Police forces want night rounds of yards, car parks and station forecourts covered without tying up an officer. They need a wheeled patrol robot that goes round alone, records in every direction, recognises faces and number plates, measures temperature, senses gas, lets a control room talk with people on the spot, and returns to its dock. It works among the public, so it must stop for people, obstacles and drops. One attendant must be able to stop it, and to push it away when its battery is flat.

It sells through dealers, whose two-person crews load it by hoist and service it with hand tools. The maker is a small special-vehicle workshop, strong in metalwork, with €25,000 for tooling and two fitters for final assembly.

| Need | Target or limit |
|---|---|
| Yearly volume | 120 |
| Parts and labour | at most €18,000 |
| Length × width × height | at most 1,200 × 820 × 900 mm |
| Mass without payload | at most 105 kg |
| Payload | 10 kg of sensors on top, four M5 screws on a 50 mm circle |
| Speed | 1 m/s on patrol, at least 1.4 m/s when called |
| Ground | paving, gravel, wet grass; 15° slopes, climbed and held without power |
| Turning | round in a 1.5 m passage |
| View | no gaps all round, from at least 650 mm up |
| Stopping | from 1 m/s before contact or a drop; on touch at close quarters |
| Endurance | 6 h at 200 W average; recharged within 6 h |
| Dock | sprung contacts 218 and 252 mm above ground, 29 V, 12 A |
| Weather | IP55; dark skins reach 65 °C |
| Handling | 700 N leaning on a wheel cover; 200 N pull on any skin |
| Access to battery and electronics | 15 minutes |

# The design

**Turning in the passage, climbing on wet grass**

I size everything for 105 kg plus 10 kg of payload: 1,128 N, or 282 N on each of four wheels. The passage decides the steering. A car layout with a 635 mm wheelbase and 35° of lock turns its rear axle on a radius of 635 / tan 35° = 907 mm, so its outside needs well over 1.8 m. Two driven wheels with castors would turn in place, but with half the weight on the driven pair a 15° slope asks for a friction of 2 × tan 15° = 0.54. Wet grass doesn't give that. With four driven wheels it is 0.27. So I drive all four and steer by running the two sides at different speeds. The body then sweeps a circle of about 1.27 m.

The slope pulls with 1,128 × sin 15° = 292 N, which is 11 Nm at each 310 mm tyre. Turning in place is harder, because the tyres scrub. With wheelbase and 620 mm track nearly equal, about 1/√2 of the grip acts along each wheel: 0.9 × 282 × 0.155 / √2 = 28 Nm on dry paving.

One motor per side with chains would need 56 Nm from each, plus tensioners inside a sealed body. I prefer one straight drive per wheel. A bought 0.8 Nm, 4,000 rpm motor through a 40:1 planetary reducer at 90 percent gives 29 Nm and 100 rpm, or 1.62 m/s. The driver's 25 A limit allows 43 Nm for short bursts. The reducer is rated at 40 Nm with 64 Nm peak, the coupling at 60 Nm. A spring-applied 1 Nm brake on the motor holds 40 Nm at the wheel, three and a half times what the slope asks. Two opposed drives end 8 mm apart in the middle, so this layout sets the track.

**Keeping wheel loads out of the reducer**

A jaw coupling passes little but torque. The wheel runs on its own shaft in a flanged aluminium housing, with a 6205 almost under the tyre's middle and a 6005 34.5 mm further in. Scrubbing pushes the tyre sideways with 0.9 × 282 = 254 N, or 39 Nm at the axle, and that alone loads the bearings with 1.1 kN each; with the wheel load the outer one sees up to 1.5 kN. Both are comfortable: the static ratings are 6.5 kN inside and 7.8 kN outside. Housing and motor bracket clamp the frame wall between them with four M8 screws, which pass through holes in the shaft's flange, so a complete hub comes out from outside while someone holds its drive inside. Both bearing seats are bored in one chucking.

The rims are two spun aluminium halves around a bought 8 inch tyre. At 480 wheels a year, spinning needs only a mandrel for each half.

**A tub that is frame and enclosure at once**

A frame of bolted profiles would need a second, sealed box inside it. A welded sheet tub does both jobs and suits this workshop: 2.5 mm S355 side rails, 1.5 mm S235 walls, laser cut and bent. Tabs and notches locate the sheets, which saves a large welding jig. The wheels' offset and side force put 282 × 0.08 + 39 = 62 Nm into the rail at each hub. A cross member 2 mm beside each pair of hubs takes it; at its windows that moment alone puts about 19 MPa into the chords, which lie 67 mm apart.

The 11 kg battery stands low between the axles, in a bay formed by two bulkheads that also carry the motor drivers. Electronics sit on two rubber-mounted trays fore and aft. A belly plate closes the bottom, and fans breathe through splash-proof filters.

**Skins with €25,000 for tooling**

Injection moulds for skins this size would use up the tooling money several times over. Hand-laid laminate would mean 600 lay-ups a year. So I vacuum form ASA, and draw the skins to need three tools: one for the hood, one for a side body that is the same fore and aft and therefore fits both sides, and one shared by both end covers. The router and drilling jigs make the differences.

ASA moves in the sun. Half the hood's length, 438 mm, grows 438 × 95e-6 × 45 = 1.9 mm, so I bond the hood to its aluminium sill with a 9 mm elastic joint, which stretches or shears by a fifth. The side bodies' M6 screws sit in 9 mm holes.

A thin fender can't carry a leaning person. Two 2.5 mm steel stays stand under each one. With 350 N at its tip a stay sees about 110 MPa, and 220 MPa if it takes the whole 700 N.

**Seeing all round, and stopping**

A pan-tilt camera looks one way at a time and wants a slip ring. Six fixed 80° cameras cover the circle with 20° of overlap; four would leave 40° uncovered. They sit 754 mm up, in a turned aluminium head on a hollow mast. A hoop carries the mast down to the sill, so the formed roof is only clamped between them and isn't bent by the payload.

From 1 m/s, with 0.1 s of reaction and a friction of 0.4, the robot stops in 100 + 127 = 227 mm. The lidar's protective field reaches 600 mm, and the drop sensors look 470 mm ahead of the axle. At the dock and beside walls the field has to be off, so there the robot creeps at 0.08 m/s and relies on contact edges across both ends. Steel yokes on the end walls back them. The stop button drops both battery contactors. A held key releases the brakes from separate cells, so a dead robot can be pushed; letting go sets them again.

**Cables, assembly, service**

The battery feeds a 60 A fuse, an isolator and two contactors, then both drivers. All sixteen leads of hood and head pass one blind-mate connector, which two guide pins line up as the hood comes down. Hood, mast and head are built and tested on the bench. The order is frame, drives, hubs, side bodies, end covers, belly plate, battery, trays, hood, wheels. For service the hood lifts off after six captive screws from above and four from below. An eye at each end takes the hoist's slings, from a spreader bar: 58 kg, of the 115 it bears across its thread.

**Check against the brief**

- Volume: no process limits it, and nothing needs a steel mould. Two fitters have about 2 × 1,700 / 120 = 28 h for each robot; to be tested.
- Cost and tooling: not costed. Formed skins, three tools and the welded tub serve them, but parts, labour, tools, mandrels and jigs need quotes before release.
- Size: met, 1,084 × 740 × 801 mm; the side edges asked for below may widen it to 820 mm at most.
- Mass: the budget is 80 kg, but adding up the groups gives an estimate nearer 92 kg. Both are inside 105 kg; to be weighed.
- Payload: thread pattern met; 10 kg on the mast to be tested.
- Speed: met on the level. The drives reach 1.62 m/s, but from there it needs 496 mm to stop, beyond the drop sensors' 470, so the motion board caps it at 1.4 m/s: 140 + 250 = 390 mm. Down a wet slope that holds only to 2°, with 140 + 274 = 414 mm, and 140 + 317 = 457 mm if the friction is only 0.35, where 3° would already take 476 mm; from there to 10° the cap is 1 m/s, with 100 + 231 = 331 mm, and on anything steeper 0.5 m/s. The satellite receiver's inertial unit measures the slope, but nothing tells wet from dry, so these caps hold down every slope. There 1.4 m/s is missed past 2° and 1 m/s past 10°, because stopping comes first. That stays open: drop sensors and lidar field must reach past 923 mm for 1.4 m/s down 15°, and past 1,400 mm if the friction is only 0.35, or the buyer must agree to the caps.
- Slope: the torque suffices for climbing, 11 of 29 Nm, and for holding, 40 Nm; the grip on wet grass and gravel is to be tested. Turning on the slope is estimated at 36 to 40 Nm, close to the 43 Nm peak; to be tested.
- Turning: the room is met, 1.27 m, and with side edges at most 2 × √(542² + 410²) = 1,359 mm. The torque is thin on dry paving, 28 of 29 Nm rated, with 43 Nm only for short bursts; to be tested.
- View: met all round, 754 mm up, with 6 × 80° = 480° for a circle of 360°. A rod antenna right behind the head, ending 4 mm below the cameras, would hide a strip of ground about 12° wide out to some 16 m, so both radio antennas lie flat under the ASA roof; their range is to be tested. Beside the mast nothing on the hood rises above the roof. Its rear corners, some 310 mm from the nearest lens and 120 mm below it, hide the ground out to 754 × 310 / 120 = 1,950 mm.
- Tasks: zoom and thermal cameras, gas probe, microphone and loudspeaker are in the model; recognition, readings and speech are to be tested.
- Stopping: 227 mm on the level by calculation; to be tested. Down a wet 15° slope the same sum gives 500 mm, more than the drop sensors' 470 mm, so at 1 m/s that case is missed and the motion board holds the robot to 0.5 m/s there, which takes 50 + 100 = 150 mm, and 50 + 161 = 211 mm if the friction is only 0.35. The lidar looks forward only, so the robot may reverse only at creep speed. There the edges stand 18 mm proud. At 0.15 m/s, with 0.1 s of reaction as reckoned for the lidar, they would need 5 to switch and 18 to stop, which is 23 and too much. Creep is therefore 0.08 m/s, which even then uses 5 + 8 + 1 = 14; to be tested. The sides have ultrasound but no edges, so a touch there while turning goes unfelt: missed. The fenders' sides are only 8 mm high over the wheels, so contact edges must run along each side on a steel rail, bolted to longer fender stays and proud of the tyres, while the corners swing at creep speed there; the width limit leaves 40 mm a side, and the edges' travel and the longer stays' strength are to be worked out.
- Endurance: 1,280 Wh / 200 W = 6.4 h, but under 94 percent of its capacity the pack misses 6 h. Lasting down to 80 percent takes 1,200 / 0.8 / 25.6 = 59 Ah, so a larger pack must be found and fitted into the bay; to be tested. Charging takes 50 / 12 = 4.2 h, or 59 / 12 = 4.9 h with the larger pack, plus the taper, if the electronics sleep; to be tested.
- Dock: heights met, contact strips centred at 218 and 252 mm; the dock's contacts must reach 36 mm past the rear contact edge. The 12 A are within the charge fuse's 20.
- Weather: IP55 to be tested. At 65 °C the end covers' outer screws bind, with 170 × 95e-6 × 45 = 0.7 mm of growth and 0.25 mm of play: their holes must be 7 mm wide. The yokes hold the side bodies' noses against 2.2 mm; that stress is to be worked out.
- Handling: the stays hold by calculation at their present length; their welds and the 200 N pull are to be tested, and so is pushing a dead robot by hand against four reducers.
- Access: to be tested. The four lower screws press the hood's long sides onto the gasket, but need a 300 mm key and the robot on blocks. If that takes over 15 minutes, screws reached from above must replace them. Nobody may reach under it on slings, so four blocks, not in the model yet, come with each robot, hollowed for the tyres and 250 mm high: 105 + 250 = 355 mm under the belly lets the key in. Setting it on them counts in the 15 minutes.

There is no suspension. A wheel falling off a kerb loads the rails hard, and that wants a test too.

The model that follows doesn't have the side edges, the larger pack, the end covers' 7 mm holes or the blocks yet, and they hold up its release.

design.py (build123d, millimetres) builds the pieces and their assembly, and ends with product, the parts list, where each made piece names the folder of its shop programs. Its other words: bodies: what moves as one, the first standing still; joins: how the copies of a body hold; joints: a tree, each at 0 in the pose drawn; holds_by: the pair that keeps a setting, or hand, or load; couples: gears, screws, belts and cables; rolls: how it runs on the floor; cables: drawn only; order: each copy with the way it comes from, and how far; show: about six seconds of the product at work; along: threaded on before the wire is fixed; carries: the load of its use; yearly: how many are made in a year; spec: the ratings, loads, sizes and flows of such a product; drives: what moves each axis; tools: tool points with their payload; unit: two parts of one bought reducer or screw. Part 1 of 4:

FILE: design.py
"""Four-wheeled, skid-steered police patrol robot. The front points to -x."""
import contextlib
import functools
import math

from build123d import *


# ---- Running gear
TYRE_D, TYRE_W = 310, 120
WHEELBASE = 635
TRACK = 620
AXLE_X, AXLE_Z = WHEELBASE / 2, TYRE_D / 2
RATIO = 40  # two planetary stages

SHELL, NOSE_WALL, NOSE_FLANGE = 3.2, 3, 3.3  # walls after forming: hood and sides, end covers, their flanges
DRAFT = 3
HOOD_X, HOOD_Y = 438, 280  # half sizes at the lower edge
HOOD_Z, ROOF_Z = 398, 642
SIDE_KNEE_Z, END_KNEE_Z = 415, 426  # where the lip ends and the slopes begin
SIDE_LEAN, END_LEAN = 14, 33
ROOF_R, HOOD_EDGE_R = 70, 10
HOOD_SWEEP_X, HOOD_SWEEP_R = 372, 150  # the lip sweeps in toward each end
NICHE_X, NICHE_Z, NICHE_W = 314, 502, 170  # step in the rear slope for the stop button
PANEL_Z, PANEL_H, PANEL_X, PANEL_TOP_X, PANEL_R = 429, 95, 375, 337, 20
PANEL_T = 2
DISC_X, DISC_Z, DISC_D = 188, 562, 54
BOSS_X, BOSS_Z, BOSS_D, BOSS_FLARE = 375, 579, 62, 6  # x of its front face; its collar flares toward the hood
MAST_X = -18
RADIO_XS = (148, 235)  # flat antennas under the roof

BODY_IN, WAIST_Y, FENDER_Y = 244, 267, 360  # side body: inner rim, waist band, outer face
WAIST_X = 425
# Outer face of fenders and skirt, from the bottom round to the shelf (x, height, radius), and how far each edge flares toward the body
FENDER = [(503, 97, 10), (518, 129, 14), (493, 303, 14), (451, 353, 18), (285, 353, 420), (163, 323, 75), (112, 215, 8)]
FENDER_FLARE = [13, 6, 6, 6, 9, 20, 34, 35]
FENDER_FLARES = FENDER_FLARE + FENDER_FLARE[-2:0:-1]
FENDER_EDGE_R = 7
ARCH_X, ARCH_Z, ARCH_R = 323, 169, 176
SKIRT_X, SKIRT_Z = 143, 84
TIP_X, TIP_Z, TIP_SLANT = 497, 110, 34  # the arch runs out aslant through the fender's tip, and leaves it pointed
RECESS_X, RECESS_TOP, RECESS_SLOPE = 163, 385, 16
STEP_X, STEP_Z, STEP_TOP, STEP_R, STEP_DEEP = 107, 117, 201, 22, 45
STEP_FLOOR = [23, 43, 5, 43]  # the floor's edges lie so far inside the mouth's
RIB_X, RIB_FOOT, RIB_TOP, RIB_R, RIB_T = 400, 182, 385, 175, 6  # ribs in the fenders' noses

# Contact edges: one across each end cover and one on each fender's nose, 18 mm ahead of the hard body
EDGE_Z, EDGE_L, EDGE_H, EDGE_SEAT = 148, 450, 44, 9
CORNER_Y, CORNER_L, CORNER_W, CORNER_H = 245, 105, 16, 20

# A steel yoke on each end wall backs all three edges, and its bent lugs hold the cover and both fenders' noses
YOKE_Z, YOKE_T, YOKE_BEND_R, YOKE_PLAY = 143, 3, 4.5, 0.5
YOKE_WEB, YOKE_LEG, YOKE_TAB_Y = (14, 22), (202, 236), 170  # width along the wall in the middle and at the legs; inner and outer edge of a leg
ARM_X, ARM_R, NECK_Y = 487, 28, 223.5  # an arm keeps 12 mm off the tyre; its neck leaves the cover at 45 degrees
LUG_Z, LUG_W, LUG_RELIEF, COVER_LUG_Y, NOSE_LUG_Y = 167, 22, 4, 94, 340
NOSE_HOLE_D, NOSE_WASHER_T = 7, 2  # wide for M5, under a thick washer
NOTCH_Y, NOTCH_W = 218, 16  # in the covers' sides, for the yoke and the corner edge's lead
JUNCTION_AT = (152, 175)  # the three edges plug in here, on the end wall
# Two stays from the side rail under each fender's top
STAYS = [(s * x, z) for s in (-1, 1) for x, z in ((310, -1), (395, 0))]  # the inner one stands lower, where the top begins to fall
STAY_FOOT, STAY_TOP, STAY_TABS, STAY_TIP_Y = 310, 385, (320, 375), 350
STAY_DEEP = (30, 10)  # over the tyre's inner edge and at the tip
TRIM_T, TRIM_H, TRIM_L = 2, 8, 80  # rubber on their upper edges

# End covers between the fenders
NOSE_X, NOSE_Y, NOSE_Z, NOSE_RISE, NOSE_EDGE_R = 498, 241, 114, 11, 10
NOSE = [(NOSE_X, NOSE_Z + NOSE_RISE, 10), (NOSE_X, 298, 16), (453, 352, 18)]  # side profile
NOSE_TOP, NOSE_DRAFT = 356, 8
COVER_SCREWS = [(x, 378) for x in (-170, 0, 170)]
EDGE_SCREWS, EDGE_LEAD = [(x, EDGE_Z) for x in (-150, 150)], (60, EDGE_Z)
SONARS = [(x, 192) for x in (-198, 198)]
VENT_X, VENTS, VENT_D = 462, [(s * x, 0) for s in (-1, 1) for x in range(60, 141, 20)], 11  # in the underside
# A drop sensor looks at the middle of each wheel's track, 470 mm ahead of the axle; its field is as wide as the tyre there
DROPS, DROP_TILT, DROP_SPLAY = [(x, 268) for x in (-195, 195)], 45, 23
POD_D, POD_BORE, POD_DEEP, POD_WINDOW_D = 46, 26, 18, 34
# An eye for towing and lifting stands in an open well of each cover; slings from a spreader bar rise 21 mm clear of the hood
EYE_AT, EYE_D, EYE_SPACER, EYE_WINDOW_D = (0, 318), 10, 15, 48
EYE_WELL_W, EYE_WELL_Z, EYE_WELL_FALL = 130, 289, 4  # at its back; the floor falls outward
LIDAR_AT, LIDAR_D = (0, 245), 62
SPEAKER_AT, SPEAKER_PITCH = (135, 245), 53
MIC_AT, GAS_AT, DOCK_EYE_AT = (-66, 250), (-66, 205), (0, 181)
ISOLATOR_AT, ISOLATOR_D, ISOLATOR_PITCH = (150, 232), 44, 50
SERVICE_D, HATCH_D, HATCH_TURN, TETHER_L, TETHER_D = 56, 90, -35, 20, 5  # caps over the isolator and the filters
CONTACT_ZS, CONTACT_L, CONTACT_W, CONTACT_T, CONTACT_PITCH = (218, 252), 160, 24, 4, 130
CONTACT_SLEEVE_D = 6
CONTACT_SCREWS = [(s * CONTACT_PITCH / 2, z) for z in CONTACT_ZS for s in (-1, 1)]
SENSOR_D = 18  # M18 x 1 barrels

# ---- Frame
STEEL, RAIL, STRAP_T, ALU, THIN_ALU = 1.5, 2.5, 4, 3, 2  # sheet; bends have an inner radius of one thickness
FOAM, FOAM_SET = 6, 4  # soft closed-cell EPDM, free and squeezed down to its spacers
FOAM_BAND, FOAM_EYE = 10, 6  # width of the long gaskets, and of the foam round their holes
RUBBER, RUBBER_SET = 2, 1.6  # solid rubber, free and squeezed
FRAME_X, FRAME_Y, FRAME_Z, FRAME_TOP = 422, 230, 111, 396
INSIDE_Y, FLANGE_X = FRAME_Y - RAIL, FRAME_X + FOAM_SET
COVER_X = FLANGE_X + NOSE_FLANGE
FOOT, LEDGE = 28, 32  # widths of the inward and outward flanges
BATTERY, BATTERY_Z = (200, 330, 220), FRAME_Z + RAIL + STEEL + FOAM_SET
BAY_PLAY, STOP_PLAY, PAD_X = 4, 3, 78  # the pack is clamped between pads below and above
CUSHION, CUSHION_ZS = (240, 20, 3), (140, 240)  # rubber strips on the bulkheads stop it fore and aft
BAY_X, BAY_TOP, BAY_SHELF = BATTERY[0] / 2 + BAY_PLAY + STEEL, BATTERY_Z + BATTERY[2] + FOAM_SET, 52  # bulkheads round the battery
STRAP_X, STRAP_Y, STRAP_W = 126, 110, 30
GROMMETS, GROMMET_D = [(x, 300) for x in (-195, 195)], 50
DRIVER_Z, SIDE_UNIT_U = 190, 150  # on each bulkhead a motor driver; beside it the converter, or release unit and field monitor
MEMBER_X, MEMBER_Z, MEMBER_H, MEMBER_LIP = 368.5, 117, 78, 16  # a cross member 2 mm beside each pair of hub flanges
TAB_W, TAB_HOLE, BULKHEAD_TABS, MEMBER_TABS = 6, 6.4, (140, 290), (AXLE_Z - 31, AXLE_Z + 31)  # tabs in the side rails, plug welded
THICK_TAB_W = 5  # of stays and yokes
FINGER_W, FINGER_PLAY, FINGERS = 20, 0.2, (150, 350)  # the rails' ends lie in notches of the end walls
EYE_PLATE = [(6, YOKE_Z - 5, 3), (25, EYE_AT[1], 100), (12, FRAME_TOP - 4, 3)]  # half width, height and corner radius: behind the yoke, at the eye, under the flange
DRAINS, DRAIN_D = [(x, 0) for x in (-230, 230)], 12
BELLY_X, BELLY_Y = 406, 214  # lines of the belly plate's screws
BELLY_SCREWS = [(x, y) for x in (-400, -220, 0, 220, 400) for y in (-BELLY_Y, BELLY_Y)] + [(x, y) for x in (-BELLY_X, BELLY_X) for y in (-75, 75)]
HOOD_SCREW_X, HOOD_SCREW_YS, HOOD_PLUG_D = 406, (-170, 0, 170), 28  # captive; a driver reaches them from above, through plugged holes
CAPTIVE_NECK, CAPTIVE_HOLE, CAPTIVE_FLANGE = 3.8, 7.5, 15  # each floats 1.8 mm every way in the sill
LEDGE_Y, GUIDE_X, GUIDE_D, GUIDE_L, GUIDE_SLOT = 243, 235, 8, 28, 13  # a guide pin on each rail's ledge: one in a hole, one in a slot
LEDGE_SCREW_X = 175  # two screws through each ledge draw the hood's long sides down; a driver reaches them from below, beside the tyres
DOCK_Y, DOCK_Z, DOCK_PITCH, DOCK_SCREW_PITCH = -192, 385, 140, 120  # the hood's connector mates as the hood comes down
DOCK_BODY, DOCK_NOSE, DOCK_T = (92, 44), (76, 30), 3
WAIST_POSTS, STEP_POSTS, POST_D = [(x, 379) for x in (-350, -195, 195, 350)], [(x, 168) for x in (-45, 45)], 20
FAN_AT, FAN_D, FAN_T, FAN_PITCH, GUARD_T = (-138, 226), 76, 25, 71.5, 1.5
FAN_CUT, FILTER_FLANGE, FILTER_PITCH, FILTER_T, MAT_D, MAT_T = 82, 106, 94, 3, 80, 6  # fan and filter go in from outside as one
ENTRY_AT, ENTRY_D = (75, 180), 50  # cable entry plate
HOOP_W, HOOP_TOP_Y, HOOP_KNEE_Y, HOOP_FOOT = 184, 104, 236, 26
TRAY_X, TRAY_L, TRAY_W, TRAY_LIP = 267, 240, 404, 16
BUFFER_DX, BUFFER_DY, BUFFER_H = 218, 384, 20
BRACKET_Z, BRACKET_W, BRACKET_L, BRACKET_H = 250, 44, 48, 30
TRAY_Z = BRACKET_Z + BUFFER_H
SILL_Z = FRAME_TOP + FOAM_SET
SILL_BOND, BOND_H, BOND_LAP = 9, 8, 5  # the hood's ends grow 1.9 mm in the sun, a fifth of the elastic bond's width
SPACER_D, SEALING_T = 10, 3  # spacers in the foam; steel washers with a bonded rubber face
BOARD_T, STANDOFF_H = 1.6, 8
POWER_BOARD, MOTION_BOARD, BOARD_MARGIN = (140, 90), (110, 80), 5

# ---- Wheel unit; *_Y is the distance from the robot's middle
HUB_PCD, HUB_ANGLES = 92, (35, 145, 215, 325)
FLANGE_D, FLANGE_L, FLANGE_H, FLANGE_T = 112, 98, 78, 12  # of bearing housing and motor bracket
SPIGOT_D, SPIGOT_L = 62, 7
HOUSING_D, HOUSING_L = 66, 90
BEARING_BORE, BEARING_D, BEARING_W = 25, 47, 12  # 6005-2RS C3, which locates the shaft
MAIN_BEARING_D, MAIN_BEARING_W, FLOAT = 52, 15, 0.5  # 6205-2RS C3 under the wheel; its outer ring floats
INNER_BEARING_Y, OUTER_BEARING_Y = 264, 297
CIRCLIP_D, CIRCLIP_W = 49.5, 1.85  # groove for DIN 472 47 x 1.75
SEAL_BORE, SEAL_D, SEAL_W = 30, 55, 7
HUB_GROOVE = (70, 2.8, 1.5)  # for an O-ring 68 x 2: diameter, width, depth
BOLT_RING_D = 13.5  # seats for O-rings 9 x 2 round the bolts
BELL_D, BELL_END = 70, 8
REDUCER_PILOT, REDUCER_PCD, REDUCER_L = 40, 52, 64  # size 60 planetary reducer
MOTOR_SQUARE, MOTOR_PILOT, MOTOR_PCD, MOTOR_L, MOTOR_SHAFT_D = 60, 50, 70, 72, 14
BRAKE_D, BRAKE_PCD, BRAKE_L = 56, 48, 29
REDUCER_Y = 185
BELL_L = INSIDE_Y - REDUCER_Y
MOTOR_Y = REDUCER_Y - REDUCER_L
BRAKE_Y = MOTOR_Y - MOTOR_L
COUPLING_Y, COUPLING_HUB, COUPLING_GAP = 225, 22, 18  # jaw coupling size 24; middle of the spider
COUPLING_D, COUPLING_NECK_D, COUPLING_FLANGE, SHAFT_PROUD = 55, 40, 8, 4  # both shafts stand proud into the spider's bore
HUB_SCREW_YS, HUB_SCREW_D = (201, 249), 5  # set screws of reducer hub and shaft hub
STUB_D, KEY_W, KEY_L, KEY_DEEP = 22, 6, 22, 3.5  # shaft end, key DIN 6885 A
NUT_T, THREAD_PITCH = 7, 1.5  # lock nut M25 x 1.5
SHAFT_FACE_Y, SHAFT_FLANGE_T, PILOT_D, PILOT_L = 332, 8, 40, 9
SHAFT_HOLLOWS = [(26, -1), (14, -64)]  # diameter and floor
K5, H7, SLIP = 0.01, 0.01, 0.01  # interference of the bearings on the shaft, their play in the housing; play of keyed hubs, a side

# ---- Wheel
WHEEL_PCD, WHEEL_DISC_D, DOME_D = 92, 150, 42
WHEEL_DISC_T, WHEEL_DISC_RELIEF, DOME_H = 12, 6, 20
DOME_HOLLOW = (30, 14.5)  # diameter and depth
RIM_R, RIM_LIP_R, RIM_FLAT_R, BEAD_Y, SEAT_TAPER = 101.2, 114.2, 79, 52, 5  # 8 inch rim: seat 202.4, 5 degree taper, flange 13 high
RIM_SPLIT = SHAFT_FACE_Y + ALU - TRACK / 2  # the halves meet so far outside the tyre's middle
OUTER_CONE, INNER_CONE = 12, 30
RIM_PCD = 132
VALVE_HOLE, VALVE_D, VALVE_STEM, VALVE_LEG, VALVE_BEND = 11.5, 8, 16, 30, 70  # bent tube valve TR87, with room for a 20 mm chuck
LUGS, BEAD_GRIP = 12, 0.4  # the beads wedge on their tapered seats
# Half the carcass (radius, distance from the middle, corner radius), and a lug's sections (distance, angle, root, top, width)
CARCASS = [(RIM_R - BEAD_GRIP, BEAD_Y, 4), (115, BEAD_Y), (116, 58, 2), (123, 61.5, 10), (131, 57), (132, 58), (134, 56), (146, 50, 10), (149, 20, 80)]
LUG = [(58.5, 0, 135, 152, 28), (54, 0, 133, AXLE_Z, 28), (42, 0, 133, AXLE_Z, 26), (20, -6, 133, AXLE_Z, 20), (-2, -9, 133, AXLE_Z, 16)]

# ---- Mast and head; heights above the mast's foot
MAST_Z = ROOF_Z
MAST_D, MAST_EDGE_H, MAST_CONE_H, MAST_PCD = 190, 11, 19, 120
NECK_D, NECK_BORE, NECK_H, NECK_PCD = 104, 70, 54, 84
MAST_HOLLOWS = [(106, 10), (92, 38)]  # diameter and height
FOOT_GROOVE, NECK_GROOVE = (143, 4.1, 2.2), (96, 2.8, 1.5)  # for O-rings 140 x 3 and 94 x 2, outside the screws
HEAD_D, HEAD_CONE_H, HEAD_FLOOR_H, HEAD_BORE = 158, 66, 62, 124
RING_Z, RING_H, RING_TOP_D, PILLAR_PCD = 81, 60, 150, 138
WINDOWS, WINDOW_Z, WINDOW_W, WINDOW_H, WINDOW_R, WINDOW_LAP, WINDOW_SEAT = 6, 112, 56, 44, 8, 3, 68
PANE_T = 2
CAP_H, CAP_EDGE_H, CAP_R = 18, 14, 9
CAP_POCKET = (87, 25, 7.5)  # round the payload's threads: diameter, width, depth
LIP_H, LIP_PLAY, RING_GROOVE_W, RING_GROOVE_DEEP = 8, 0.1, 2.7, 1.55  # spigots with 2 mm O-rings
CABLE_BORE = 56
CARRIER_W, CARRIER_WALL, CAMERA_R, CAMERA_PITCH = 28, 3.5, 47, 26
LENS_D, COLLAR_D, COLLAR_Z = 13, 19, 24  # a foam collar from lens to pane shuts out the lamps' glare
PAYLOAD_PCD, PAYLOAD_THREAD = 50, 8  # four blind M5 in the cap's flat crown

# ---- Fittings of the hood
DISC_T, DISC_STEM_D, DISC_STEM_L, TRANSDUCER_D = 8, 30, 16, 20
BOSS_L, BOSS_BORE, BOSS_PCD, BOSS_GROOVE, GLASS_D, GLASS_SEAT = 72, 46, 54, 34, 52, 5
MOUNT_WALL, THERMAL_Y, THERMAL_D, THERMAL_PITCH = 6, 60, 30, 42
STOP_X, STOP_D, BUTTON_D = 340, 22, 16
BUTTONS, KEY_AT = [(334, -56), (364, -56)], (STOP_X, 56)  # on and reset; brake release
GNSS_X = -190

# ---- Threads and fasteners
PITCH = {2.2: 0.8, 2.9: 1.1, 3: 0.5, 4: 0.7, 5: 0.8, 6: 1, 8: 1.25, 10: 1.5}
CLEAR = {3: 3.4, 4: 4.5, 5: 5.5, 6: 6.6, 8: 9, 10: 11}
CLINCH = {3: (4.2, 6.3, 1.5), 4: (5.4, 7.9, 2), 5: (6.4, 8.7, 2), 6: (8.7, 11, 4)}  # shank, body, height

# ---- Bought units on flanges: length, width, height, and their rows of plugs (a + marks a stud with a cable lug)
UNITS = {
    "Computer": (150, 116, 52, ["cam1 cam2 cam3 cam4 cam5 cam6", "", "supply lan link gnss audio mic thermal"]),
    "Ethernet switch": (100, 56, 28, ["supply computer router lidar camera"]),
    "Router": (100, 56, 26, ["supply lan mobile local"]),
    "Satellite receiver": (56, 46, 22, ["antenna data"]),
    "Amplifier": (56, 46, 22, ["supply line speaker"]),
    "Safety relay": (110, 68, 50, ["supply stop reset monitor lock", "feed enable coil1 coil2 precharge", "check1 check2"]),
    "Field monitor": (100, 56, 40, ["supply enable can next", "field select edge1 edge2 brakes", "speed1 speed2 sto1 sto2"]),
    "Edge junction": (64, 24, 16, ["loop far middle near"]),
    "Contactor": (56, 44, 50, ["a+ b+", "coil mirror"]),
    "Precharge relay": (70, 36, 30, ["in+ out+", "coil"]),
    "Fuse holder": (64, 28, 24, ["in+ out+"]),
    "Branch fuse": (50, 24, 22, ["in+ out+"]),
    "Charge fuse": (50, 24, 22, ["in+ out+"]),
    "Charge diode": (50, 24, 22, ["in+ out+"]),
    "Bus bar": (110, 22, 14, ["a+ b+ c+ d+ e+"]),
    "Converter": (100, 56, 26, ["in+ minus+", "out+ return+"]),
    "Release unit": (100, 56, 34, ["in key lock", "brake1 brake2 brake3 brake4"]),
    "Motor driver": (170, 96, 34, ["plus+ can sto speed next minus+", "phases1 hall1 encoder1 encoder2 hall2 phases2"]),
}
EAR, EAR_T, PLUG_H, LUG_H = 12, 2, 9, 18
# Places on the trays (x, y); each unit lies along y
ELECTRONICS_TRAY = [("Computer", -54, -88), ("Ethernet switch", -84, 72), ("Router", 70, -105), ("Satellite receiver", -16, 142), ("Amplifier", -16, 52)]
POWER_TRAY = [
    ("Fuse holder", -88, -135), ("Bus bar", 96, -112), ("Contactor", 40, -135), ("Contactor", -28, -135), ("Bus bar", -92, -15), ("Bus bar", -44, -15),
    ("Safety relay", -68, 125), ("Branch fuse", 30, -42), ("Charge fuse", 64, -42), ("Charge diode", -6, -42), ("Precharge relay", -12, 60),
]
MOTION_BOARD_AT, POWER_BOARD_AT = (68, 75), (55, 80)
# Plugs on the boards (x, y)
POWER_PLUGS = {"in": (-56, 0), **{name: (-45 + 18 * k, 36) for k, name in enumerate(("computer", "relay", "switch", "router", "amplifier", "motion"))}, "fan1": (58, 12), "fan2": (58, -12)}
MOTION_PLUGS = {**{name: (-33 + 22 * k, 32) for k, name in enumerate(("supply", "drivers", "battery", "link"))}, **{name: (-33 + 22 * k, -32) for k, name in enumerate(("front", "rear", "hood", "monitor"))}}


# ---------------------------------------------------------------- sketch helpers
def tan(degrees):
    return math.tan(math.radians(degrees))


def polar(r, degrees):
    return r * math.cos(math.radians(degrees)), r * math.sin(math.radians(degrees))


def ring_of(d, count, start=0):
    """Evenly spaced points on a circle."""
    return [polar(d / 2, start + k * 360 / count) for k in range(count)]


def grid_of(dx, dy, at=(0, 0)):
    """The four corners of a hole pattern."""
    return [(at[0] + i * dx / 2, at[1] + j * dy / 2) for i in (-1, 1) for j in (-1, 1)]


def mirrored(half):
    """The corners of a symmetric outline from those of its right half."""
    return [*half, *[(-u, *rest) for u, *rest in reversed(half)]]


def inset(corners, by, radii=None):
    """Anticlockwise corners (u, v, radius) with the edge that leads to each moved in by one size, or by a size each with a change of each radius."""
    count = len(corners)
    radii = radii or [by] * count
    by = by if isinstance(by, list) else [by] * count
    points = [Vector(*c[:2]) for c in corners]
    ways = [(points[k] - points[k - 1]).normalized() for k in range(count)]
    moved = []
    for k, (point, corner) in enumerate(zip(points, corners)):
        a, b, da, db = ways[k], ways[(k + 1) % count], by[k], by[(k + 1) % count]
        bend = a.cross(b).Z
        point += (b * da - a * db) / bend
        moved.append((point.X, point.Y, corner[2] and corner[2] - math.copysign(1, bend) * radii[k]))
    return moved


def outline(corners, plane=Plane.XY):
    """The face within corners (u, v) or (u, v, radius)."""
    points, runs = [Vector(*c[:2]) for c in corners], []
    for k, (point, corner) in enumerate(zip(points, corners)):
        a, b = (points[k - 1] - point).normalized(), (points[(k + 1) % len(points)] - point).normalized()
        r, half = corner[2] if len(corner) > 2 else 0, math.radians(a.get_angle(b) / 2)
        runs.append([point + a * r / math.tan(half), point + (a + b).normalized() * (r / math.sin(half) - r), point + b * r / math.tan(half)] if r else [point])
    edges = []
    for before, run in zip(runs[-1:] + runs, runs):
        if (run[0] - before[-1]).length > 1e-6:
            edges.append(Edge.make_line(before[-1], run[0]))
        if len(run) > 1:
            edges.append(Edge.make_three_point_arc(*run))
    return plane * Face(Wire(edges))


def oblong(u0, v0, u1, v1, r=0):
    return [(u1, v0, r), (u1, v1, r), (u0, v1, r), (u0, v0, r)]


def level(z):
    return Plane.XY.offset(z)


def turn(profile, mode=Mode.ADD):
    """Revolves the half section (radius, z[, corner radius]) about Z."""
    revolve(outline(profile, Plane.XZ), Axis.Z, mode=mode)


def rod(d, z0, z1, at=((0, 0),), plane=Plane.XY, mode=Mode.ADD):
    """Round bosses from z0 to z1 on a plane."""
    with Locations(*[plane * Pos(u, v, (z0 + z1) / 2) for u, v in at]):
        Cylinder(d / 2, abs(z1 - z0), mode=mode)


def bore(d, z0, z1, at=((0, 0),), plane=Plane.XY):
    rod(d, z0, z1, at, plane, Mode.SUBTRACT)


def pad(corners, z0, z1, plane=Plane.XY, mode=Mode.ADD):
    """Extrudes an outline from z0 to z1 on a plane."""
    extrude(outline(corners, plane.offset(z0)), z1 - z0, dir=plane.z_dir, mode=mode)


def pocket(corners, z0, z1, plane=Plane.XY):
    pad(corners, z0, z1, plane, Mode.SUBTRACT)


def frame_at(origin, z=(0, 0, 1), x=None):
    """A place: where a piece's origin lies and which way its Z and X point."""
    return Plane(origin, x_dir=x or ((0, 1, 0) if abs(z[0]) > 0.5 else (1, 0, 0)), z_dir=z)


def drafted(corners, flares, z0, z1, grow, wall, heights):
    """Sections of a body that has these corners at z0 and has flared by z1, its radii by grow; they lie wall inside its skin."""
    slant = [math.hypot(1, flare / (z1 - z0)) for flare in flares]
    sections = []
    for z in heights:
        share = (z - z0) / (z1 - z0)
        radii = [wall * (a + b) / 2 - grow * share for a, b in zip(slant, slant[1:] + slant[:1])]
        sections.append(outline(inset(corners, [wall * s - flare * share for s, flare in zip(slant, flares)], radii), level(z)))
    return sections


def folded(path, t, r=None):
    """The section of a sheet that lies to the left of a path, bent with an inner radius of r, or of its thickness."""
    points, r = [Vector(*p) for p in path], r or t
    lefts = [Vector(0, 0, 1).cross((b - a).normalized()) for a, b in zip(points, points[1:])]
    near, far = [], []
    for point, a, b in zip(points, lefts[:1] + lefts, lefts + lefts[-1:]):
        bend, across = a.cross(b).Z, point + (a + b) * t / (1 + a.dot(b))
        radii = (0, 0) if abs(bend) < 1e-9 else (r + t, r) if bend > 0 else (r, r + t)
        near.append((point.X, point.Y, radii[0]))
        far.append((across.X, across.Y, radii[1]))
    return near + far[::-1]


def tapped(d, z, deep, at=((0, 0),), plane=Plane.XY):
    """Blind threads from z, deep long (downward if negative), drilled three pitches further."""
    bore(d, z, z + deep, at, plane)
    bore(d - PITCH[d], z, z + deep + math.copysign(3 * PITCH[d], deep), at, plane)


def ring_groove(groove, z, way):
    """A round groove in a face at z, cut upward (way 1) or downward (-1)."""
    d, width, deep = groove
    turn(oblong((d - width) / 2, z, (d + width) / 2, z + way * deep), Mode.SUBTRACT)


def hexagon(flats, z0, z1, mode=Mode.ADD):
    pad(ring_of(flats / math.cos(math.pi / 6), 6), z0, z1, mode=mode)


def keyway(width, length, z, floor, mode=Mode.SUBTRACT):
    """A round-ended slot along Z, open toward +Y."""
    pad(oblong(-width / 2, -z - length / 2, width / 2, -z + length / 2, width / 2), floor, floor + width, FLAT, mode)


FLAT = Plane((0, 0, 0), x_dir=(1, 0, 0), z_dir=(0, 1, 0))  # level faces of a piece whose Y is up: u is X, v is -Z


# ---------------------------------------------------------------- formed shells
def hood_side(side, x, z):
    """The plane of the hood's leaning side at a point; side -1 is the left."""
    y = HOOD_Y - (SIDE_KNEE_Z - HOOD_Z) * tan(DRAFT) - (z - SIDE_KNEE_Z) * tan(SIDE_LEAN)
    return frame_at((x, side * y, z), (0, side, tan(SIDE_LEAN)), (-side, 0, 0))


def slope_x(z):
    """Half the hood's length at a height on its end slopes."""
    return HOOD_X - (END_KNEE_Z - HOOD_Z) * tan(DRAFT) - (z - END_KNEE_Z) * tan(END_LEAN)


def hood_plan(z, wall):
    """The outline of the hood's lip at a height, wall inside its skin."""
    less = wall + (z - HOOD_Z) * tan(DRAFT)
    sweep = HOOD_SWEEP_R - less
    end = (HOOD_X - less, HOOD_Y - HOOD_SWEEP_R + math.sqrt(sweep**2 - (HOOD_X - less - HOOD_SWEEP_X) ** 2))
    with BuildSketch(level(z)) as plan:
        with BuildLine():
            Polyline((0, HOOD_Y - less), (HOOD_SWEEP_X, HOOD_Y - less))
            RadiusArc((HOOD_SWEEP_X, HOOD_Y - less), end, sweep)
            Polyline(end, (end[0], 0))
            mirror(about=Plane.XZ)
            mirror(about=Plane.YZ)
        make_face()
    return plan.sketch.face()


@functools.cache
def hood_form(wall):
    """The hood as a solid, wall inside its outer skin; it runs on below the trimmed edge."""
    foot, top = HOOD_Z - 15, ROOF_Z + 20
    side_y = lambda z: hood_side(1, 0, z).origin.Y
    with BuildPart() as form:
        loft([hood_plan(z, wall) for z in (foot, top)], ruled=True)
        ends = mirrored([(slope_x(foot - 20), foot - 20, 0), (slope_x(ROOF_Z), ROOF_Z, ROOF_R)])
        pad(inset(ends, wall), -2 * HOOD_Y, 2 * HOOD_Y, Plane.XZ, Mode.INTERSECT)
        sides = mirrored([(side_y(foot - 20), foot - 20, 0), (side_y(top), top, 0)])
        pad(inset(sides, wall), -2 * HOOD_X, 2 * HOOD_X, Plane.YZ, Mode.INTERSECT)
        crest = [e for e in form.edges() if e.center().Z > foot + 1 and sum(abs(f.normal_at(e @ 0.5).Y) > 0.7 for f in form.faces() if e in f.edges()) == 1]
        fillet(crest, HOOD_EDGE_R - wall)
    with BuildPart() as niche:
        loft(drafted(oblong(NICHE_X, -NICHE_W / 2, 2 * HOOD_X, NICHE_W / 2, 15), [10] * 4, NICHE_Z, top, 10, -wall, (NICHE_Z - wall, top)), ruled=True)
        fillet(niche.edges().group_by(Axis.Z)[0], 7 + wall)
    with BuildPart() as hood:
        add(form.part)
        add(niche.part, mode=Mode.SUBTRACT)
        fillet(new_edges(form.part, niche.part, combined=hood.part), 7 - wall)
    return hood.part


def make_hood():
    with BuildPart() as hood:
        add(hood_form(0))
        add(hood_form(SHELL), mode=Mode.SUBTRACT)
        split(bisect_by=level(HOOD_Z))
        for plane, d, deep, points in HOOD_HOLES:
            bore(d, 1, -deep, points, plane)
    return hood.part


DISC_SEATS = [hood_side(side, x, DISC_Z) for side in (-1, 1) for x in (-DISC_X, DISC_X)]
BOSS_FACE = frame_at((-BOSS_X, 0, BOSS_Z), (-1, 0, 0), (0, -1, 0))
HOOD_SCREWS = [(s * HOOD_SCREW_X, y) for s in (-1, 1) for y in HOOD_SCREW_YS]
PLUG_Z = 471  # where the line of those screws comes out of the end slopes
PLUG_SEATS = [frame_at((math.copysign(slope_x(PLUG_Z), x), y, PLUG_Z), (math.copysign(1, x), 0, tan(END_LEAN))) for x, y in HOOD_SCREWS]
HOOD_HOLES = [  # face, diameter, depth, places
    (level(ROOF_Z), CABLE_BORE, 6, [(MAST_X, 0)]),
    (level(ROOF_Z), CLEAR[5], 6, [(MAST_X + x, y) for x, y in ring_of(MAST_PCD, 6, 30)]),
    (level(NICHE_Z), STOP_D + 0.3, 6, [(STOP_X, 0)]),
    (level(NICHE_Z), BUTTON_D + 0.2, 6, BUTTONS),
    (level(NICHE_Z), SENSOR_D + 0.5, 6, [KEY_AT]),
    (BOSS_FACE, BOSS_D + 0.5, 66, [(0, 0)]),
    (BOSS_FACE, THERMAL_D + 0.5, 56, [(-THERMAL_Y, 0)]),
    *[(seat, DISC_STEM_D + 0.5, 6, [(0, 0)]) for seat in DISC_SEATS],
    *[(seat, HOOD_PLUG_D, 6, [(0, 0)]) for seat in PLUG_SEATS],
]


@functools.cache
def side_form(wall):
    """Fenders, skirt and waist band of one side as a solid: X along the robot, Y up, Z outward."""
    root, floor = BODY_IN - 10, BODY_IN + SHELL
    face = FENDER_Y - wall
    with BuildPart() as fenders:
        loft(drafted(mirrored(FENDER), FENDER_FLARES, FENDER_Y, BODY_IN, 3, wall, (root, face)), ruled=True)
        fillet(fenders.edges().group_by(Axis.Z)[-1], FENDER_EDGE_R - wall)
        step = oblong(-STEP_X, STEP_Z, STEP_X, STEP_TOP, STEP_R)
        loft(drafted(step, [-f for f in STEP_FLOOR], FENDER_Y, FENDER_Y - STEP_DEEP, -14, -wall, (face - STEP_DEEP, face)), ruled=True, mode=Mode.SUBTRACT)
        fillet(fenders.faces().sort_by(Axis.Z)[-1].inner_wires()[0].edges(), 6 - wall)
    with BuildPart() as form:
        band = mirrored([(WAIST_X + 1, root, 0), (WAIST_X, WAIST_Y, 8)])
        pad(inset(band, wall), -HOOD_Z - 20, -STEP_TOP - 20, Plane.XZ)
        recess = oblong(-RECESS_X, STEP_Z, RECESS_X, RECESS_TOP, 16)
        loft(drafted(recess, [0, -12, -RECESS_SLOPE, -12], WAIST_Y, floor, -8, -wall, (floor - wall, WAIST_Y - wall)), ruled=True, mode=Mode.SUBTRACT)
        rim = [e for e in form.edges().group_by(Axis.Z)[-1] if abs(e.center().X) < RECESS_X + 10 and e.center().Y < HOOD_Z]
        fillet(rim, 6 - wall)
        add(fenders.part)
    return form.part


# The cut round one wheel: up from the skirt, over the arch, and out through the fender's tip
ARCH = [(SKIRT_X, SKIRT_Z - 20, 0), (ARCH_X - ARCH_R + 3, ARCH_Z + ARCH_R, ARCH_R - 3), (ARCH_X + ARCH_R - 3, ARCH_Z + ARCH_R, ARCH_R - 3), (TIP_X, TIP_Z, 4), (TIP_X + 45, TIP_Z - 45 * tan(TIP_SLANT), 0), (TIP_X + 45, SKIRT_Z - 20, 0)]


def fender_nose(s, y, z):
    """The plane of a side body's front or rear face at a point; its X runs outward across the robot."""
    (x0, z0, _), (x1, z1, _) = FENDER[1:3]
    out, flare = Vector(s * (z1 - z0), x0 - x1).normalized(), FENDER_FLARE[2] / (FENDER_Y - BODY_IN)
    on_face = Vector(s * (x0 + (x1 - x0) * (z - z0) / (z1 - z0)) + flare * (FENDER_Y - y) / out.X, z, y)
    return Plane(on_face, x_dir=Vector(0, 0, 1) - out * flare, z_dir=out + Vector(0, 0, flare))


NOSE_SEATS = [fender_nose(s, NOSE_LUG_Y, LUG_Z) for s in (-1, 1)]


def make_side_body():
    with BuildPart() as body:
        add(side_form(0))
        add(side_form(SHELL), mode=Mode.SUBTRACT)
        pad(oblong(-2 * WAIST_X, 0, 2 * WAIST_X, HOOD_Z), BODY_IN, FENDER_Y + 1, mode=Mode.INTERSECT)
        for side in (-1, 1):
            pocket([(side * x, z, r) for x, z, r in ARCH], BODY_IN - 1, FENDER_Y + 1)
        for seat in NOSE_SEATS:
            bore(NOSE_HOLE_D, 1, -2 * SHELL, plane=seat)
    return body.part


def make_fender_rib():
    """Closes a fender's nose to a channel and ties it to the waist band; one shape serves all four corners."""
    top, wall = BODY_IN + RIB_T, SHELL + 0.05
    with BuildPart() as rib:
        extrude(drafted(mirrored(FENDER), FENDER_FLARES, FENDER_Y, BODY_IN, 3, wall, (top,))[0], RIB_T, dir=(0, 0, -1))
        pad(oblong(RIB_X, ARCH_Z, WAIST_X + 0.5 - wall, RIB_TOP), BODY_IN, top)
        pad(oblong(RIB_X, RIB_FOOT, 2 * RIB_X, RIB_TOP), BODY_IN, top, mode=Mode.INTERSECT)
        bore(2 * RIB_R, BODY_IN, top, [(AXLE_X, AXLE_Z)])
    return rib.part


@functools.cache
def nose_form(wall):
    """An end cover as a solid on its flange: X across the robot, Y up, Z outward."""
    root = WAIST_X - 10
    back = FLANGE_X if wall else COVER_X
    with BuildPart() as well:
        mouth = oblong(-EYE_WELL_W / 2, EYE_WELL_Z, EYE_WELL_W / 2, HOOD_Z, 12)
        loft(drafted(mouth, [EYE_WELL_FALL, 8, 8, 8], COVER_X, NOSE_X, 4, -wall, (root, NOSE_X + 5)), ruled=True)
    with BuildPart() as bulge:
        pad(inset([(root, NOSE_Z, 0), *NOSE, (root, NOSE_TOP, 0)], wall), -2 * NOSE_Y, 2 * NOSE_Y, Plane.ZY)
        plan = mirrored([(NOSE_Y, root, 0), (NOSE_Y - 100 * tan(NOSE_DRAFT), root + 100, 0)])
        pad(inset(plan, wall), -HOOD_Z, 0, Plane.XZ, Mode.INTERSECT)
        fillet([e for e in bulge.edges() if e.center().Z > root + 5 and e.length < NOSE_Y], NOSE_EDGE_R - 1 - wall)
    with BuildPart() as form:
        add(bulge.part)
        add(well.part, mode=Mode.SUBTRACT)
        fillet([e for e in new_edges(bulge.part, well.part, combined=form.part) if e.center().Z > root + 5], 6 - wall)
        pad(oblong(-BODY_IN - 20, FRAME_Z - 20, BODY_IN + 20, HOOD_Z + 20), root - 10, back)
    return form.part


NOSE_FACE = level(NOSE_X)
NOSE_UNDER = frame_at((0, NOSE_Z + NOSE_RISE * (VENT_X - WAIST_X + 10) / (NOSE_X - WAIST_X + 10), VENT_X), (0, -1, NOSE_RISE / (NOSE_X - WAIST_X + 10)))
LUG_SCREWS = [(s * COVER_LUG_Y, LUG_Z) for s in (-1, 1)]
HATCH = NOSE_FACE.shift_origin((*FAN_AT, NOSE_X)).rotated((0, 0, HATCH_TURN))
COVER_HOLES = [  # face, diameter, places
    (level(COVER_X), CLEAR[5], COVER_SCREWS),
    (NOSE_FACE, CLEAR[5], EDGE_SCREWS),
    (NOSE_FACE, CLEAR[6], LUG_SCREWS),
    (NOSE_FACE, 8.5, [EDGE_LEAD]),
    (NOSE_FACE, SENSOR_D + 0.5, SONARS),
    (NOSE_FACE, POD_WINDOW_D, DROPS),
    (level(COVER_X), EYE_WINDOW_D, [EYE_AT]),
    (HATCH, HATCH_D, [(0, 0)]),
    (HATCH, TETHER_D, [(0, HATCH_D / 2 + TETHER_L)]),
    (NOSE_UNDER, VENT_D, VENTS),
]
FRONT_HOLES = COVER_HOLES + [
    (NOSE_FACE, LIDAR_D + 2, [LIDAR_AT]),
    (NOSE_FACE, SENSOR_D + 0.5, [MIC_AT, GAS_AT]),
    (NOSE_FACE, CLEAR[3], grid_of(SPEAKER_PITCH, SPEAKER_PITCH, SPEAKER_AT)),
    (NOSE_FACE, 6, [(SPEAKER_AT[0] + x, SPEAKER_AT[1] + y) for x, y in [(0, 0), *ring_of(22, 6), *ring_of(44, 12)]]),
]
REAR_HOLES = COVER_HOLES + [
    (NOSE_FACE, SERVICE_D, [ISOLATOR_AT]),
    (NOSE_FACE, TETHER_D, [(ISOLATOR_AT[0], ISOLATOR_AT[1] + SERVICE_D / 2 + TETHER_L)]),
    (NOSE_FACE, SENSOR_D + 0.5, [DOCK_EYE_AT]),
    (NOSE_FACE, CONTACT_SLEEVE_D + 0.5, CONTACT_SCREWS),
]


def end_cover(holes):
    with BuildPart() as cover:
        add(nose_form(0))
        add(nose_form(NOSE_WALL), mode=Mode.SUBTRACT)
        pad(oblong(1.5 - BODY_IN, FRAME_Z - 2, BODY_IN - 1.5, HOOD_Z), FLANGE_X, NOSE_X + 1, mode=Mode.INTERSECT)
        for plane, d, points in holes:
            bore(d, 1, -2 * NOSE_WALL, points, plane)
        for s in (-1, 1):
            pocket(oblong(s * NOTCH_Y, EDGE_Z - NOTCH_W / 2, s * (BODY_IN + NOTCH_W), EDGE_Z + NOTCH_W / 2, NOTCH_W / 2), FLANGE_X, NOSE_X)
    return cover.part


def make_front_cover():
    return end_cover(FRONT_HOLES)


def make_rear_cover():
    return end_cover(REAR_HOLES)


POD_AXIS = Plane.XY.rotated((0, DROP_TILT, 0))


def make_sensor_pod():
    """Bonded behind an end cover; it holds a drop sensor aslant, sunk out of the rain."""
    with BuildPart() as pod:
        rod(POD_BORE + 6, -POD_DEEP - NOSE_WALL, POD_D / 2, plane=POD_AXIS)
        split(bisect_by=level(0), keep=Keep.BOTTOM)
        rod(POD_D, -2.5, 0)
        bore(POD_BORE, -POD_DEEP, POD_D / 2, plane=POD_AXIS)
        bore(SENSOR_D + 0.5, -POD_DEEP - NOSE_WALL, -POD_DEEP, plane=POD_AXIS)
    return pod.part


# ---------------------------------------------------------------- frame and trays
# Sections of the bent pieces: the path of one face, with the metal on its left
SIDE_RAIL = [(FRAME_Y - FOOT, FRAME_Z), (FRAME_Y, FRAME_Z), (FRAME_Y, FRAME_TOP - RAIL), (FRAME_Y + LEDGE, FRAME_TOP - RAIL)]
END_WALL = [(FRAME_X - FOOT, FRAME_Z), (FRAME_X, FRAME_Z), (FRAME_X, FRAME_TOP), (FRAME_X - FOOT, FRAME_TOP)]
BULKHEAD = [(BAY_X - BAY_SHELF, FRAME_Z + RAIL), (BAY_X, FRAME_Z + RAIL), (BAY_X, BAY_TOP - STEEL), (BAY_X + LEDGE, BAY_TOP - STEEL)]
TRAY_BRACKET = [(0, -BRACKET_H), (0, 0), (-BRACKET_L, 0)]
CROSS_MEMBER = [(MEMBER_X + MEMBER_LIP, MEMBER_Z + MEMBER_H), (MEMBER_X, MEMBER_Z + MEMBER_H), (MEMBER_X, MEMBER_Z), (MEMBER_X + MEMBER_LIP, MEMBER_Z)]
HOOP_KNEE_Z = SILL_Z + 2 * ALU
HOOP = mirrored([(HOOP_KNEE_Y + HOOP_FOOT, HOOP_KNEE_Z), (HOOP_KNEE_Y, HOOP_KNEE_Z), (HOOP_TOP_Y, ROOF_Z - SHELL)])
TRAY = [(-TRAY_L / 2, TRAY_LIP), (-TRAY_L / 2, 0), (TRAY_L / 2, 0), (TRAY_L / 2, TRAY_LIP)]
HUB_BOLTS = [polar(HUB_PCD / 2, a) for a in HUB_ANGLES]
LEDGE_SCREWS = grid_of(2 * LEDGE_SCREW_X, 2 * LEDGE_Y)
FILTER_SCREWS = grid_of(FILTER_PITCH, FILTER_PITCH, FAN_AT)
LIDAR_SCREWS = grid_of(92, 50, LIDAR_AT)
ISOLATOR_SCREWS = grid_of(ISOLATOR_PITCH, ISOLATOR_PITCH, ISOLATOR_AT)


def unit_screws(name):
    length, width = UNITS[name][:2]
    return grid_of(length + EAR, width - 20) if width > 60 else [(s * (length + EAR) / 2, 0) for s in (-1, 1)]


def board_screws(size):
    return grid_of(size[0] - 2 * BOARD_MARGIN, size[1] - 2 * BOARD_MARGIN)


def along_y(at, points):
    """Where a unit's holes fall on a tray."""
    return [(at[0] - v, at[1] + u) for u, v in points]


DRIVER_STUDS = [(u, DRIVER_Z + v) for u, v in unit_screws("Motor driver")]
SIDE_STUDS = {s: along_y((s * SIDE_UNIT_U, DRIVER_Z), unit_screws("Converter")) for s in (-1, 1)}
JUNCTION_SCREWS = [(JUNCTION_AT[0] + u, JUNCTION_AT[1] + v) for u, v in unit_screws("Edge junction")]


def tabs(heights, x):
    """They stand on both ends of a cross wall, and reach through the side rails."""
    for z in heights:
        for s in (-1, 1):
            pad(oblong(s * INSIDE_Y, z - TAB_W / 2, s * FRAME_Y, z + TAB_W / 2), x, x + STEEL)


def make_side_rail():
    """X along the robot, Y up, Z outward."""
    with BuildPart() as rail:
        pad(folded(SIDE_RAIL, RAIL), STEEL - FRAME_X, FRAME_X - STEEL, Plane.ZY)
        for s in (-1, 1):
            for z in FINGERS:
                pad(oblong(s * (FRAME_X - STEEL), z - FINGER_W / 2, s * FRAME_X, z + FINGER_W / 2), INSIDE_Y, FRAME_Y)
            bore(TAB_HOLE, INSIDE_Y, FRAME_Y, [(s * (BAY_X - STEEL / 2), z) for z in BULKHEAD_TABS] + [(s * (MEMBER_X + STEEL / 2), z) for z in MEMBER_TABS])
        bore(TAB_HOLE, INSIDE_Y, FRAME_Y, [(x, z + tab) for x, z in STAYS for tab in STAY_TABS])
        for x in (-AXLE_X, AXLE_X):
            bore(SPIGOT_D + 0.5, INSIDE_Y, FRAME_Y, [(x, AXLE_Z)])
            bore(CLEAR[8], INSIDE_Y, FRAME_Y, [(x + u, AXLE_Z + v) for u, v in HUB_BOLTS])
        bore(CLEAR[8], INSIDE_Y, FRAME_Y, WAIST_POSTS + STEP_POSTS)  # wide for M6: the side body grows in the sun
        bore(CLINCH[6][0], FRAME_Z, FRAME_Z + RAIL, [(x, -y) for x, y in BELLY_SCREWS if y > FRAME_Y - FOOT], FLAT)
        bore(CLINCH[5][0], FRAME_TOP - RAIL, FRAME_TOP, [(GUIDE_X, -LEDGE_Y)], FLAT)
        bore(CLEAR[8], FRAME_TOP - RAIL, FRAME_TOP, [(x, -y) for x, y in LEDGE_SCREWS if y > 0], FLAT)  # wide for M6: the guide pins place the hood
    return rail.part


def end_wall():
    """X across the robot, Y up, Z outward."""
    with BuildPart() as wall:
        pad(folded(END_WALL, STEEL), -FRAME_Y, FRAME_Y, Plane.ZY)
        for s in (-1, 1):  # the flanges end short of the side rails
            pocket(oblong(s * (FRAME_Y - FOOT - 0.5), FRAME_Z, s * FRAME_Y, FRAME_Z + 2 * STEEL), FRAME_X - FOOT, FRAME_X)
            pocket(oblong(s * (INSIDE_Y - 0.5), FRAME_TOP - 2 * STEEL, s * FRAME_Y, FRAME_TOP), FRAME_X - FOOT, FRAME_X)
            for z in FINGERS:
                pocket(oblong(s * INSIDE_Y, z - (FINGER_W + FINGER_PLAY) / 2, s * FRAME_Y, z + (FINGER_W + FINGER_PLAY) / 2), FRAME_X - STEEL, FRAME_X)
            bore(TAB_HOLE, FRAME_X - STEEL, FRAME_X, [(s * YOKE_TAB_Y, YOKE_Z + YOKE_T / 2)])
        for d, points in ((CLINCH[4][0], FILTER_SCREWS + JUNCTION_SCREWS), (ENTRY_D, [ENTRY_AT]), (CLEAR[EYE_D], [EYE_AT]), (CLINCH[5][0], COVER_SCREWS)):
            bore(d, FRAME_X - STEEL, FRAME_X, points)
        pocket(oblong(-FAN_CUT / 2, -FAN_CUT / 2, FAN_CUT / 2, FAN_CUT / 2, 5), 0, -STEEL, level(FRAME_X).shift_origin((*FAN_AT, FRAME_X)))
        bore(CLINCH[6][0], FRAME_Z, FRAME_Z + STEEL, [(y, -x) for x, y in BELLY_SCREWS if x > 0 and abs(y) < FRAME_Y - FOOT], FLAT)
        bore(CLINCH[5][0], FRAME_TOP - STEEL, FRAME_TOP, [(y, -HOOD_SCREW_X) for y in HOOD_SCREW_YS], FLAT)
    return wall.part


def make_front_wall():
    with BuildPart() as wall:
        add(end_wall())
        bore(CLINCH[4][0], FRAME_X - STEEL, FRAME_X, LIDAR_SCREWS)
    return wall.part


def make_rear_wall():
    with BuildPart() as wall:
        add(end_wall())
        bore(CLINCH[4][0], FRAME_X - STEEL, FRAME_X, ISOLATOR_SCREWS)
        bore(ISOLATOR_D + 2, FRAME_X - STEEL, FRAME_X, [ISOLATOR_AT])
    return wall.part


def make_bulkhead():
    """A wall of the battery bay; its lower flange is the battery's shelf."""
    with BuildPart() as wall:
        pad(folded(BULKHEAD, STEEL), -INSIDE_Y, INSIDE_Y, Plane.ZY)
        for s in (-1, 1):  # clears the side rail's bend
            pocket(oblong(s * (INSIDE_Y - 4), FRAME_Z, s * INSIDE_Y, FRAME_Z + RAIL + 2 * STEEL), BAY_X - BAY_SHELF, BAY_X)
        tabs(BULKHEAD_TABS, BAY_X - STEEL)
        bore(GROMMET_D, BAY_X - STEEL, BAY_X, GROMMETS)
        bore(4, BAY_X - STEEL, BAY_X, DRIVER_STUDS + SIDE_STUDS[-1] + SIDE_STUDS[1])
        for x in (-80, 80):
            pocket(oblong(x - 65, 258, x + 65, 322, 12), BAY_X - STEEL, BAY_X)
        bore(CLINCH[6][0], BAY_TOP - STEEL, BAY_TOP, [(y, -STRAP_X) for y in (-STRAP_Y, STRAP_Y)], FLAT)
    return wall.part


def make_cross_member():
    """An axle beam: it takes the wheels' bending moment out of the side rails' webs."""
    with BuildPart() as beam:
        pad(folded(CROSS_MEMBER, STEEL), -INSIDE_Y, INSIDE_Y, Plane.ZY)
        tabs(MEMBER_TABS, MEMBER_X)
        middle = MEMBER_Z + MEMBER_H / 2
        for x in (-114, 0, 114):
            pocket(oblong(x - 45, middle - 20, x + 45, middle + 20, 16), MEMBER_X, MEMBER_X + STEEL)
    return beam.part

def make_eye_plate():
    """A post behind the end wall: it takes the pull of an eye down to the yoke and up to the wall's top flange."""
    with BuildPart() as plate:
        pad(mirrored(EYE_PLATE), 0, STRAP_T)
        bore(CLEAR[EYE_D], 0, STRAP_T, [EYE_AT, COVER_SCREWS[1]])  # the upper hole clears the nut of the cover's middle screw
    return plate.part


class Lug:
    """An upturned end of the yoke, from the face that it lies against. Its plane stands where the bend begins, X toward that face and Y up."""

    def __init__(self, at, normal):
        lean, out = math.degrees(math.asin(normal.Z)), Vector(normal.X, normal.Y).normalized()
        self.angle, self.seat = 90 + lean, Plane(at, x_dir=(-out.Y, out.X, 0), z_dir=normal)
        self.heel = (YOKE_BEND_R + YOKE_T) * tan(self.angle / 2)  # from there to the bend's sharp corner, and on to the screw
        self.rise = at.Z / math.cos(math.radians(lean))
        self.plane = Plane(at + out * (at.Z * tan(lean) - self.heel) - Vector(0, 0, at.Z), x_dir=out, z_dir=(out.Y, -out.X, 0))

    def plan(self, ahead, aside, r=0):
        return (*tuple(self.plane.from_local_coords((ahead, 0, -aside)))[:2], r)


def nose_lug(s):
    seat = NOSE_SEATS[1].offset(-SHELL)
    return Lug(Vector(seat.origin.X, s * seat.origin.Z, seat.origin.Y - YOKE_Z), Vector(seat.z_dir.X, s * seat.z_dir.Z, seat.z_dir.Y))


YOKE_LUGS = [Lug(Vector(NOSE_X - NOSE_WALL, s * COVER_LUG_Y, LUG_Z - YOKE_Z), Vector(1, 0, 0)) for s in (-1, 1)] + [nose_lug(s) for s in (-1, 1)]


def yoke_plan():
    """The flat part of the yoke, X outward: tab, leg, arm and the finger under the cover, and the same mirrored."""
    finger, arm, half, front = YOKE_LUGS[1], YOKE_LUGS[3], LUG_W / 2, NOSE_X - NOSE_WALL - YOKE_PLAY
    face = arm.heel - YOKE_T * tan(arm.angle - 90) - YOKE_PLAY
    nose, root = arm.plan(face, BODY_IN - NOSE_LUG_Y), FRAME_X + YOKE_WEB[1]
    tab = [(FRAME_X - dx, YOKE_TAB_Y + s * THICK_TAB_W / 2, 0) for dx, s in ((0, -1), (STEEL, -1), (STEEL, 1), (0, 1))]
    side = [
        *tab, (FRAME_X, YOKE_LEG[1], 0), (ARM_X, YOKE_LEG[1], ARM_R), arm.plan(ARM_X - arm.plane.origin.X, half, 6), arm.plan(0, half), arm.plan(0, -half),
        arm.plan(-LUG_RELIEF, -half, 1.5), arm.plan(-LUG_RELIEF, -half - LUG_RELIEF, 1.5), arm.plan(face, -half - LUG_RELIEF, 1.5),
        (nose[0], NECK_Y + nose[0] - front, 6), (front, NECK_Y, 0), (front, YOKE_LEG[0], 6), (root, YOKE_LEG[0] - 10, 20),
        (root, COVER_LUG_Y + half, 8), finger.plan(0, half), finger.plan(0, -half), (root, COVER_LUG_Y - half, 8),
    ]
    return side + [(FRAME_X + YOKE_WEB[0], 0, 200)] + [(x, -y, r) for x, y, r in reversed(side)]


def make_bumper_yoke():
    """It bears on the rails' ends, and its web and the end wall together carry the moment of a push on one corner."""
    with BuildPart() as yoke:
        pad(yoke_plan(), 0, YOKE_T)
        for lug in YOKE_LUGS:
            top = polar(lug.rise, lug.angle)
            pad(folded([(-1, 0), (lug.heel, 0), (lug.heel + top[0], top[1])], YOKE_T, YOKE_BEND_R), -LUG_W / 2, LUG_W / 2, lug.plane)
            rod(LUG_W, -YOKE_T, 0, plane=lug.seat)
            bore(CLINCH[5][0], -YOKE_T, 0, plane=lug.seat)
    return yoke.part


FENDER_FALL = FENDER_FLARE[4] / (FENDER_Y - BODY_IN)


def stay_top(y):
    """The height of a stay's upper edge, which follows the fender's top."""
    return FENDER[3][1] + FENDER_FALL * (FENDER_Y - y) - (SHELL + TRIM_T) * math.hypot(1, FENDER_FALL)


def make_fender_stay():
    """X outward, Y up; its root rises behind the waist band."""
    band, tip, knee = WAIST_Y - 2 * SHELL, STAY_TIP_Y, TRACK / 2 - TYRE_W / 2 - 4
    tabs = [(y, z - s * THICK_TAB_W / 2) for z in reversed(STAY_TABS) for y, s in ((FRAME_Y, -1), (INSIDE_Y, -1), (INSIDE_Y, 1), (FRAME_Y, 1))]
    with BuildPart() as stay:
        pad([
            (FRAME_Y, STAY_FOOT), (FRAME_Y + 5, STAY_FOOT, 3), (knee, stay_top(knee) - STAY_DEEP[0], 10), (tip, stay_top(tip) - STAY_DEEP[1], 4), (tip, stay_top(tip), 2),
            (band, stay_top(band), 10), (FRAME_Y + 5, STAY_TOP, 3), (FRAME_Y, STAY_TOP), *tabs,
        ], 0, RAIL)
    return stay.part


def make_tray_bracket():
    with BuildPart() as bracket:
        pad(folded(TRAY_BRACKET, STEEL), -BRACKET_W / 2, BRACKET_W / 2, Plane.ZY)
        bore(CLINCH[6][0], -STEEL, 0, [(0, INSIDE_Y - BUFFER_DY / 2)], FLAT)
    return bracket.part


def make_belly_plate():
    with BuildPart() as plate:
        pad(oblong(-FRAME_X, -FRAME_Y, FRAME_X, FRAME_Y, 8), 0, THIN_ALU)
        bore(CLEAR[6], 0, THIN_ALU, BELLY_SCREWS)
        bore(DRAIN_D, 0, THIN_ALU, DRAINS)
    return plate.part


def foam_frame(x, y, holes):
    """A gasket on the lines of its screws, with an eye round each hole (diameter, places). It is narrow, so that the sheet on it stays flat."""
    half = FOAM_BAND / 2
    with BuildPart() as gasket:
        pad(oblong(-x - half, -y - half, x + half, y + half, half + FOAM_BAND), 0, FOAM)
        pocket(oblong(half - x, half - y, x - half, y - half, half), 0, FOAM)
        for d, points in holes:
            rod(d + 2 * FOAM_EYE, 0, FOAM, points)
        fillet(gasket.edges().filter_by(Axis.Z).filter_by(lambda e: e.is_interior), 2)
        for d, points in holes:
            bore(d, 0, FOAM, points)
    return gasket.part


def make_belly_gasket():
    return foam_frame(BELLY_X, BELLY_Y, [(SPACER_D, BELLY_SCREWS)])


GUIDES = [(s * GUIDE_X, -s * LEDGE_Y) for s in (-1, 1)]
HOOP_SPACERS = grid_of(HOOP_W - 40, 2 * LEDGE_Y, (MAST_X, 0))
HOOD_SPACER_D = 14  # at the hood's screws, with room for their retainers
FOAM_GRIP = 0.4  # the gasket's holes are so much smaller than pins and spacers, and keep them while the hood is off
DOCK_SCREWS = [(s * DOCK_SCREW_PITCH / 2, DOCK_Y) for s in (-1, 1)]


def make_hood_gasket():
    return foam_frame(HOOD_SCREW_X, LEDGE_Y, [(SPACER_D - FOAM_GRIP, HOOP_SPACERS + GUIDES), (HOOD_SPACER_D - FOAM_GRIP, HOOD_SCREWS + LEDGE_SCREWS)])


def make_isolator_gasket():
    with BuildPart() as gasket:
        pad(oblong(-32, -32, 32, 32, 6), 0, RUBBER)
        bore(ISOLATOR_D, 0, RUBBER)
        bore(CLEAR[4], 0, RUBBER, grid_of(ISOLATOR_PITCH, ISOLATOR_PITCH))
    return gasket.part


def make_cover_gasket():
    """Keeps rain from running down behind an end cover."""
    with BuildPart() as gasket:
        pad(oblong(-FRAME_Y, COVER_SCREWS[0][1] - 12, FRAME_Y, COVER_SCREWS[0][1] + 12, 3), 0, FOAM)
        bore(SPACER_D, 0, FOAM, COVER_SCREWS)
    return gasket.part
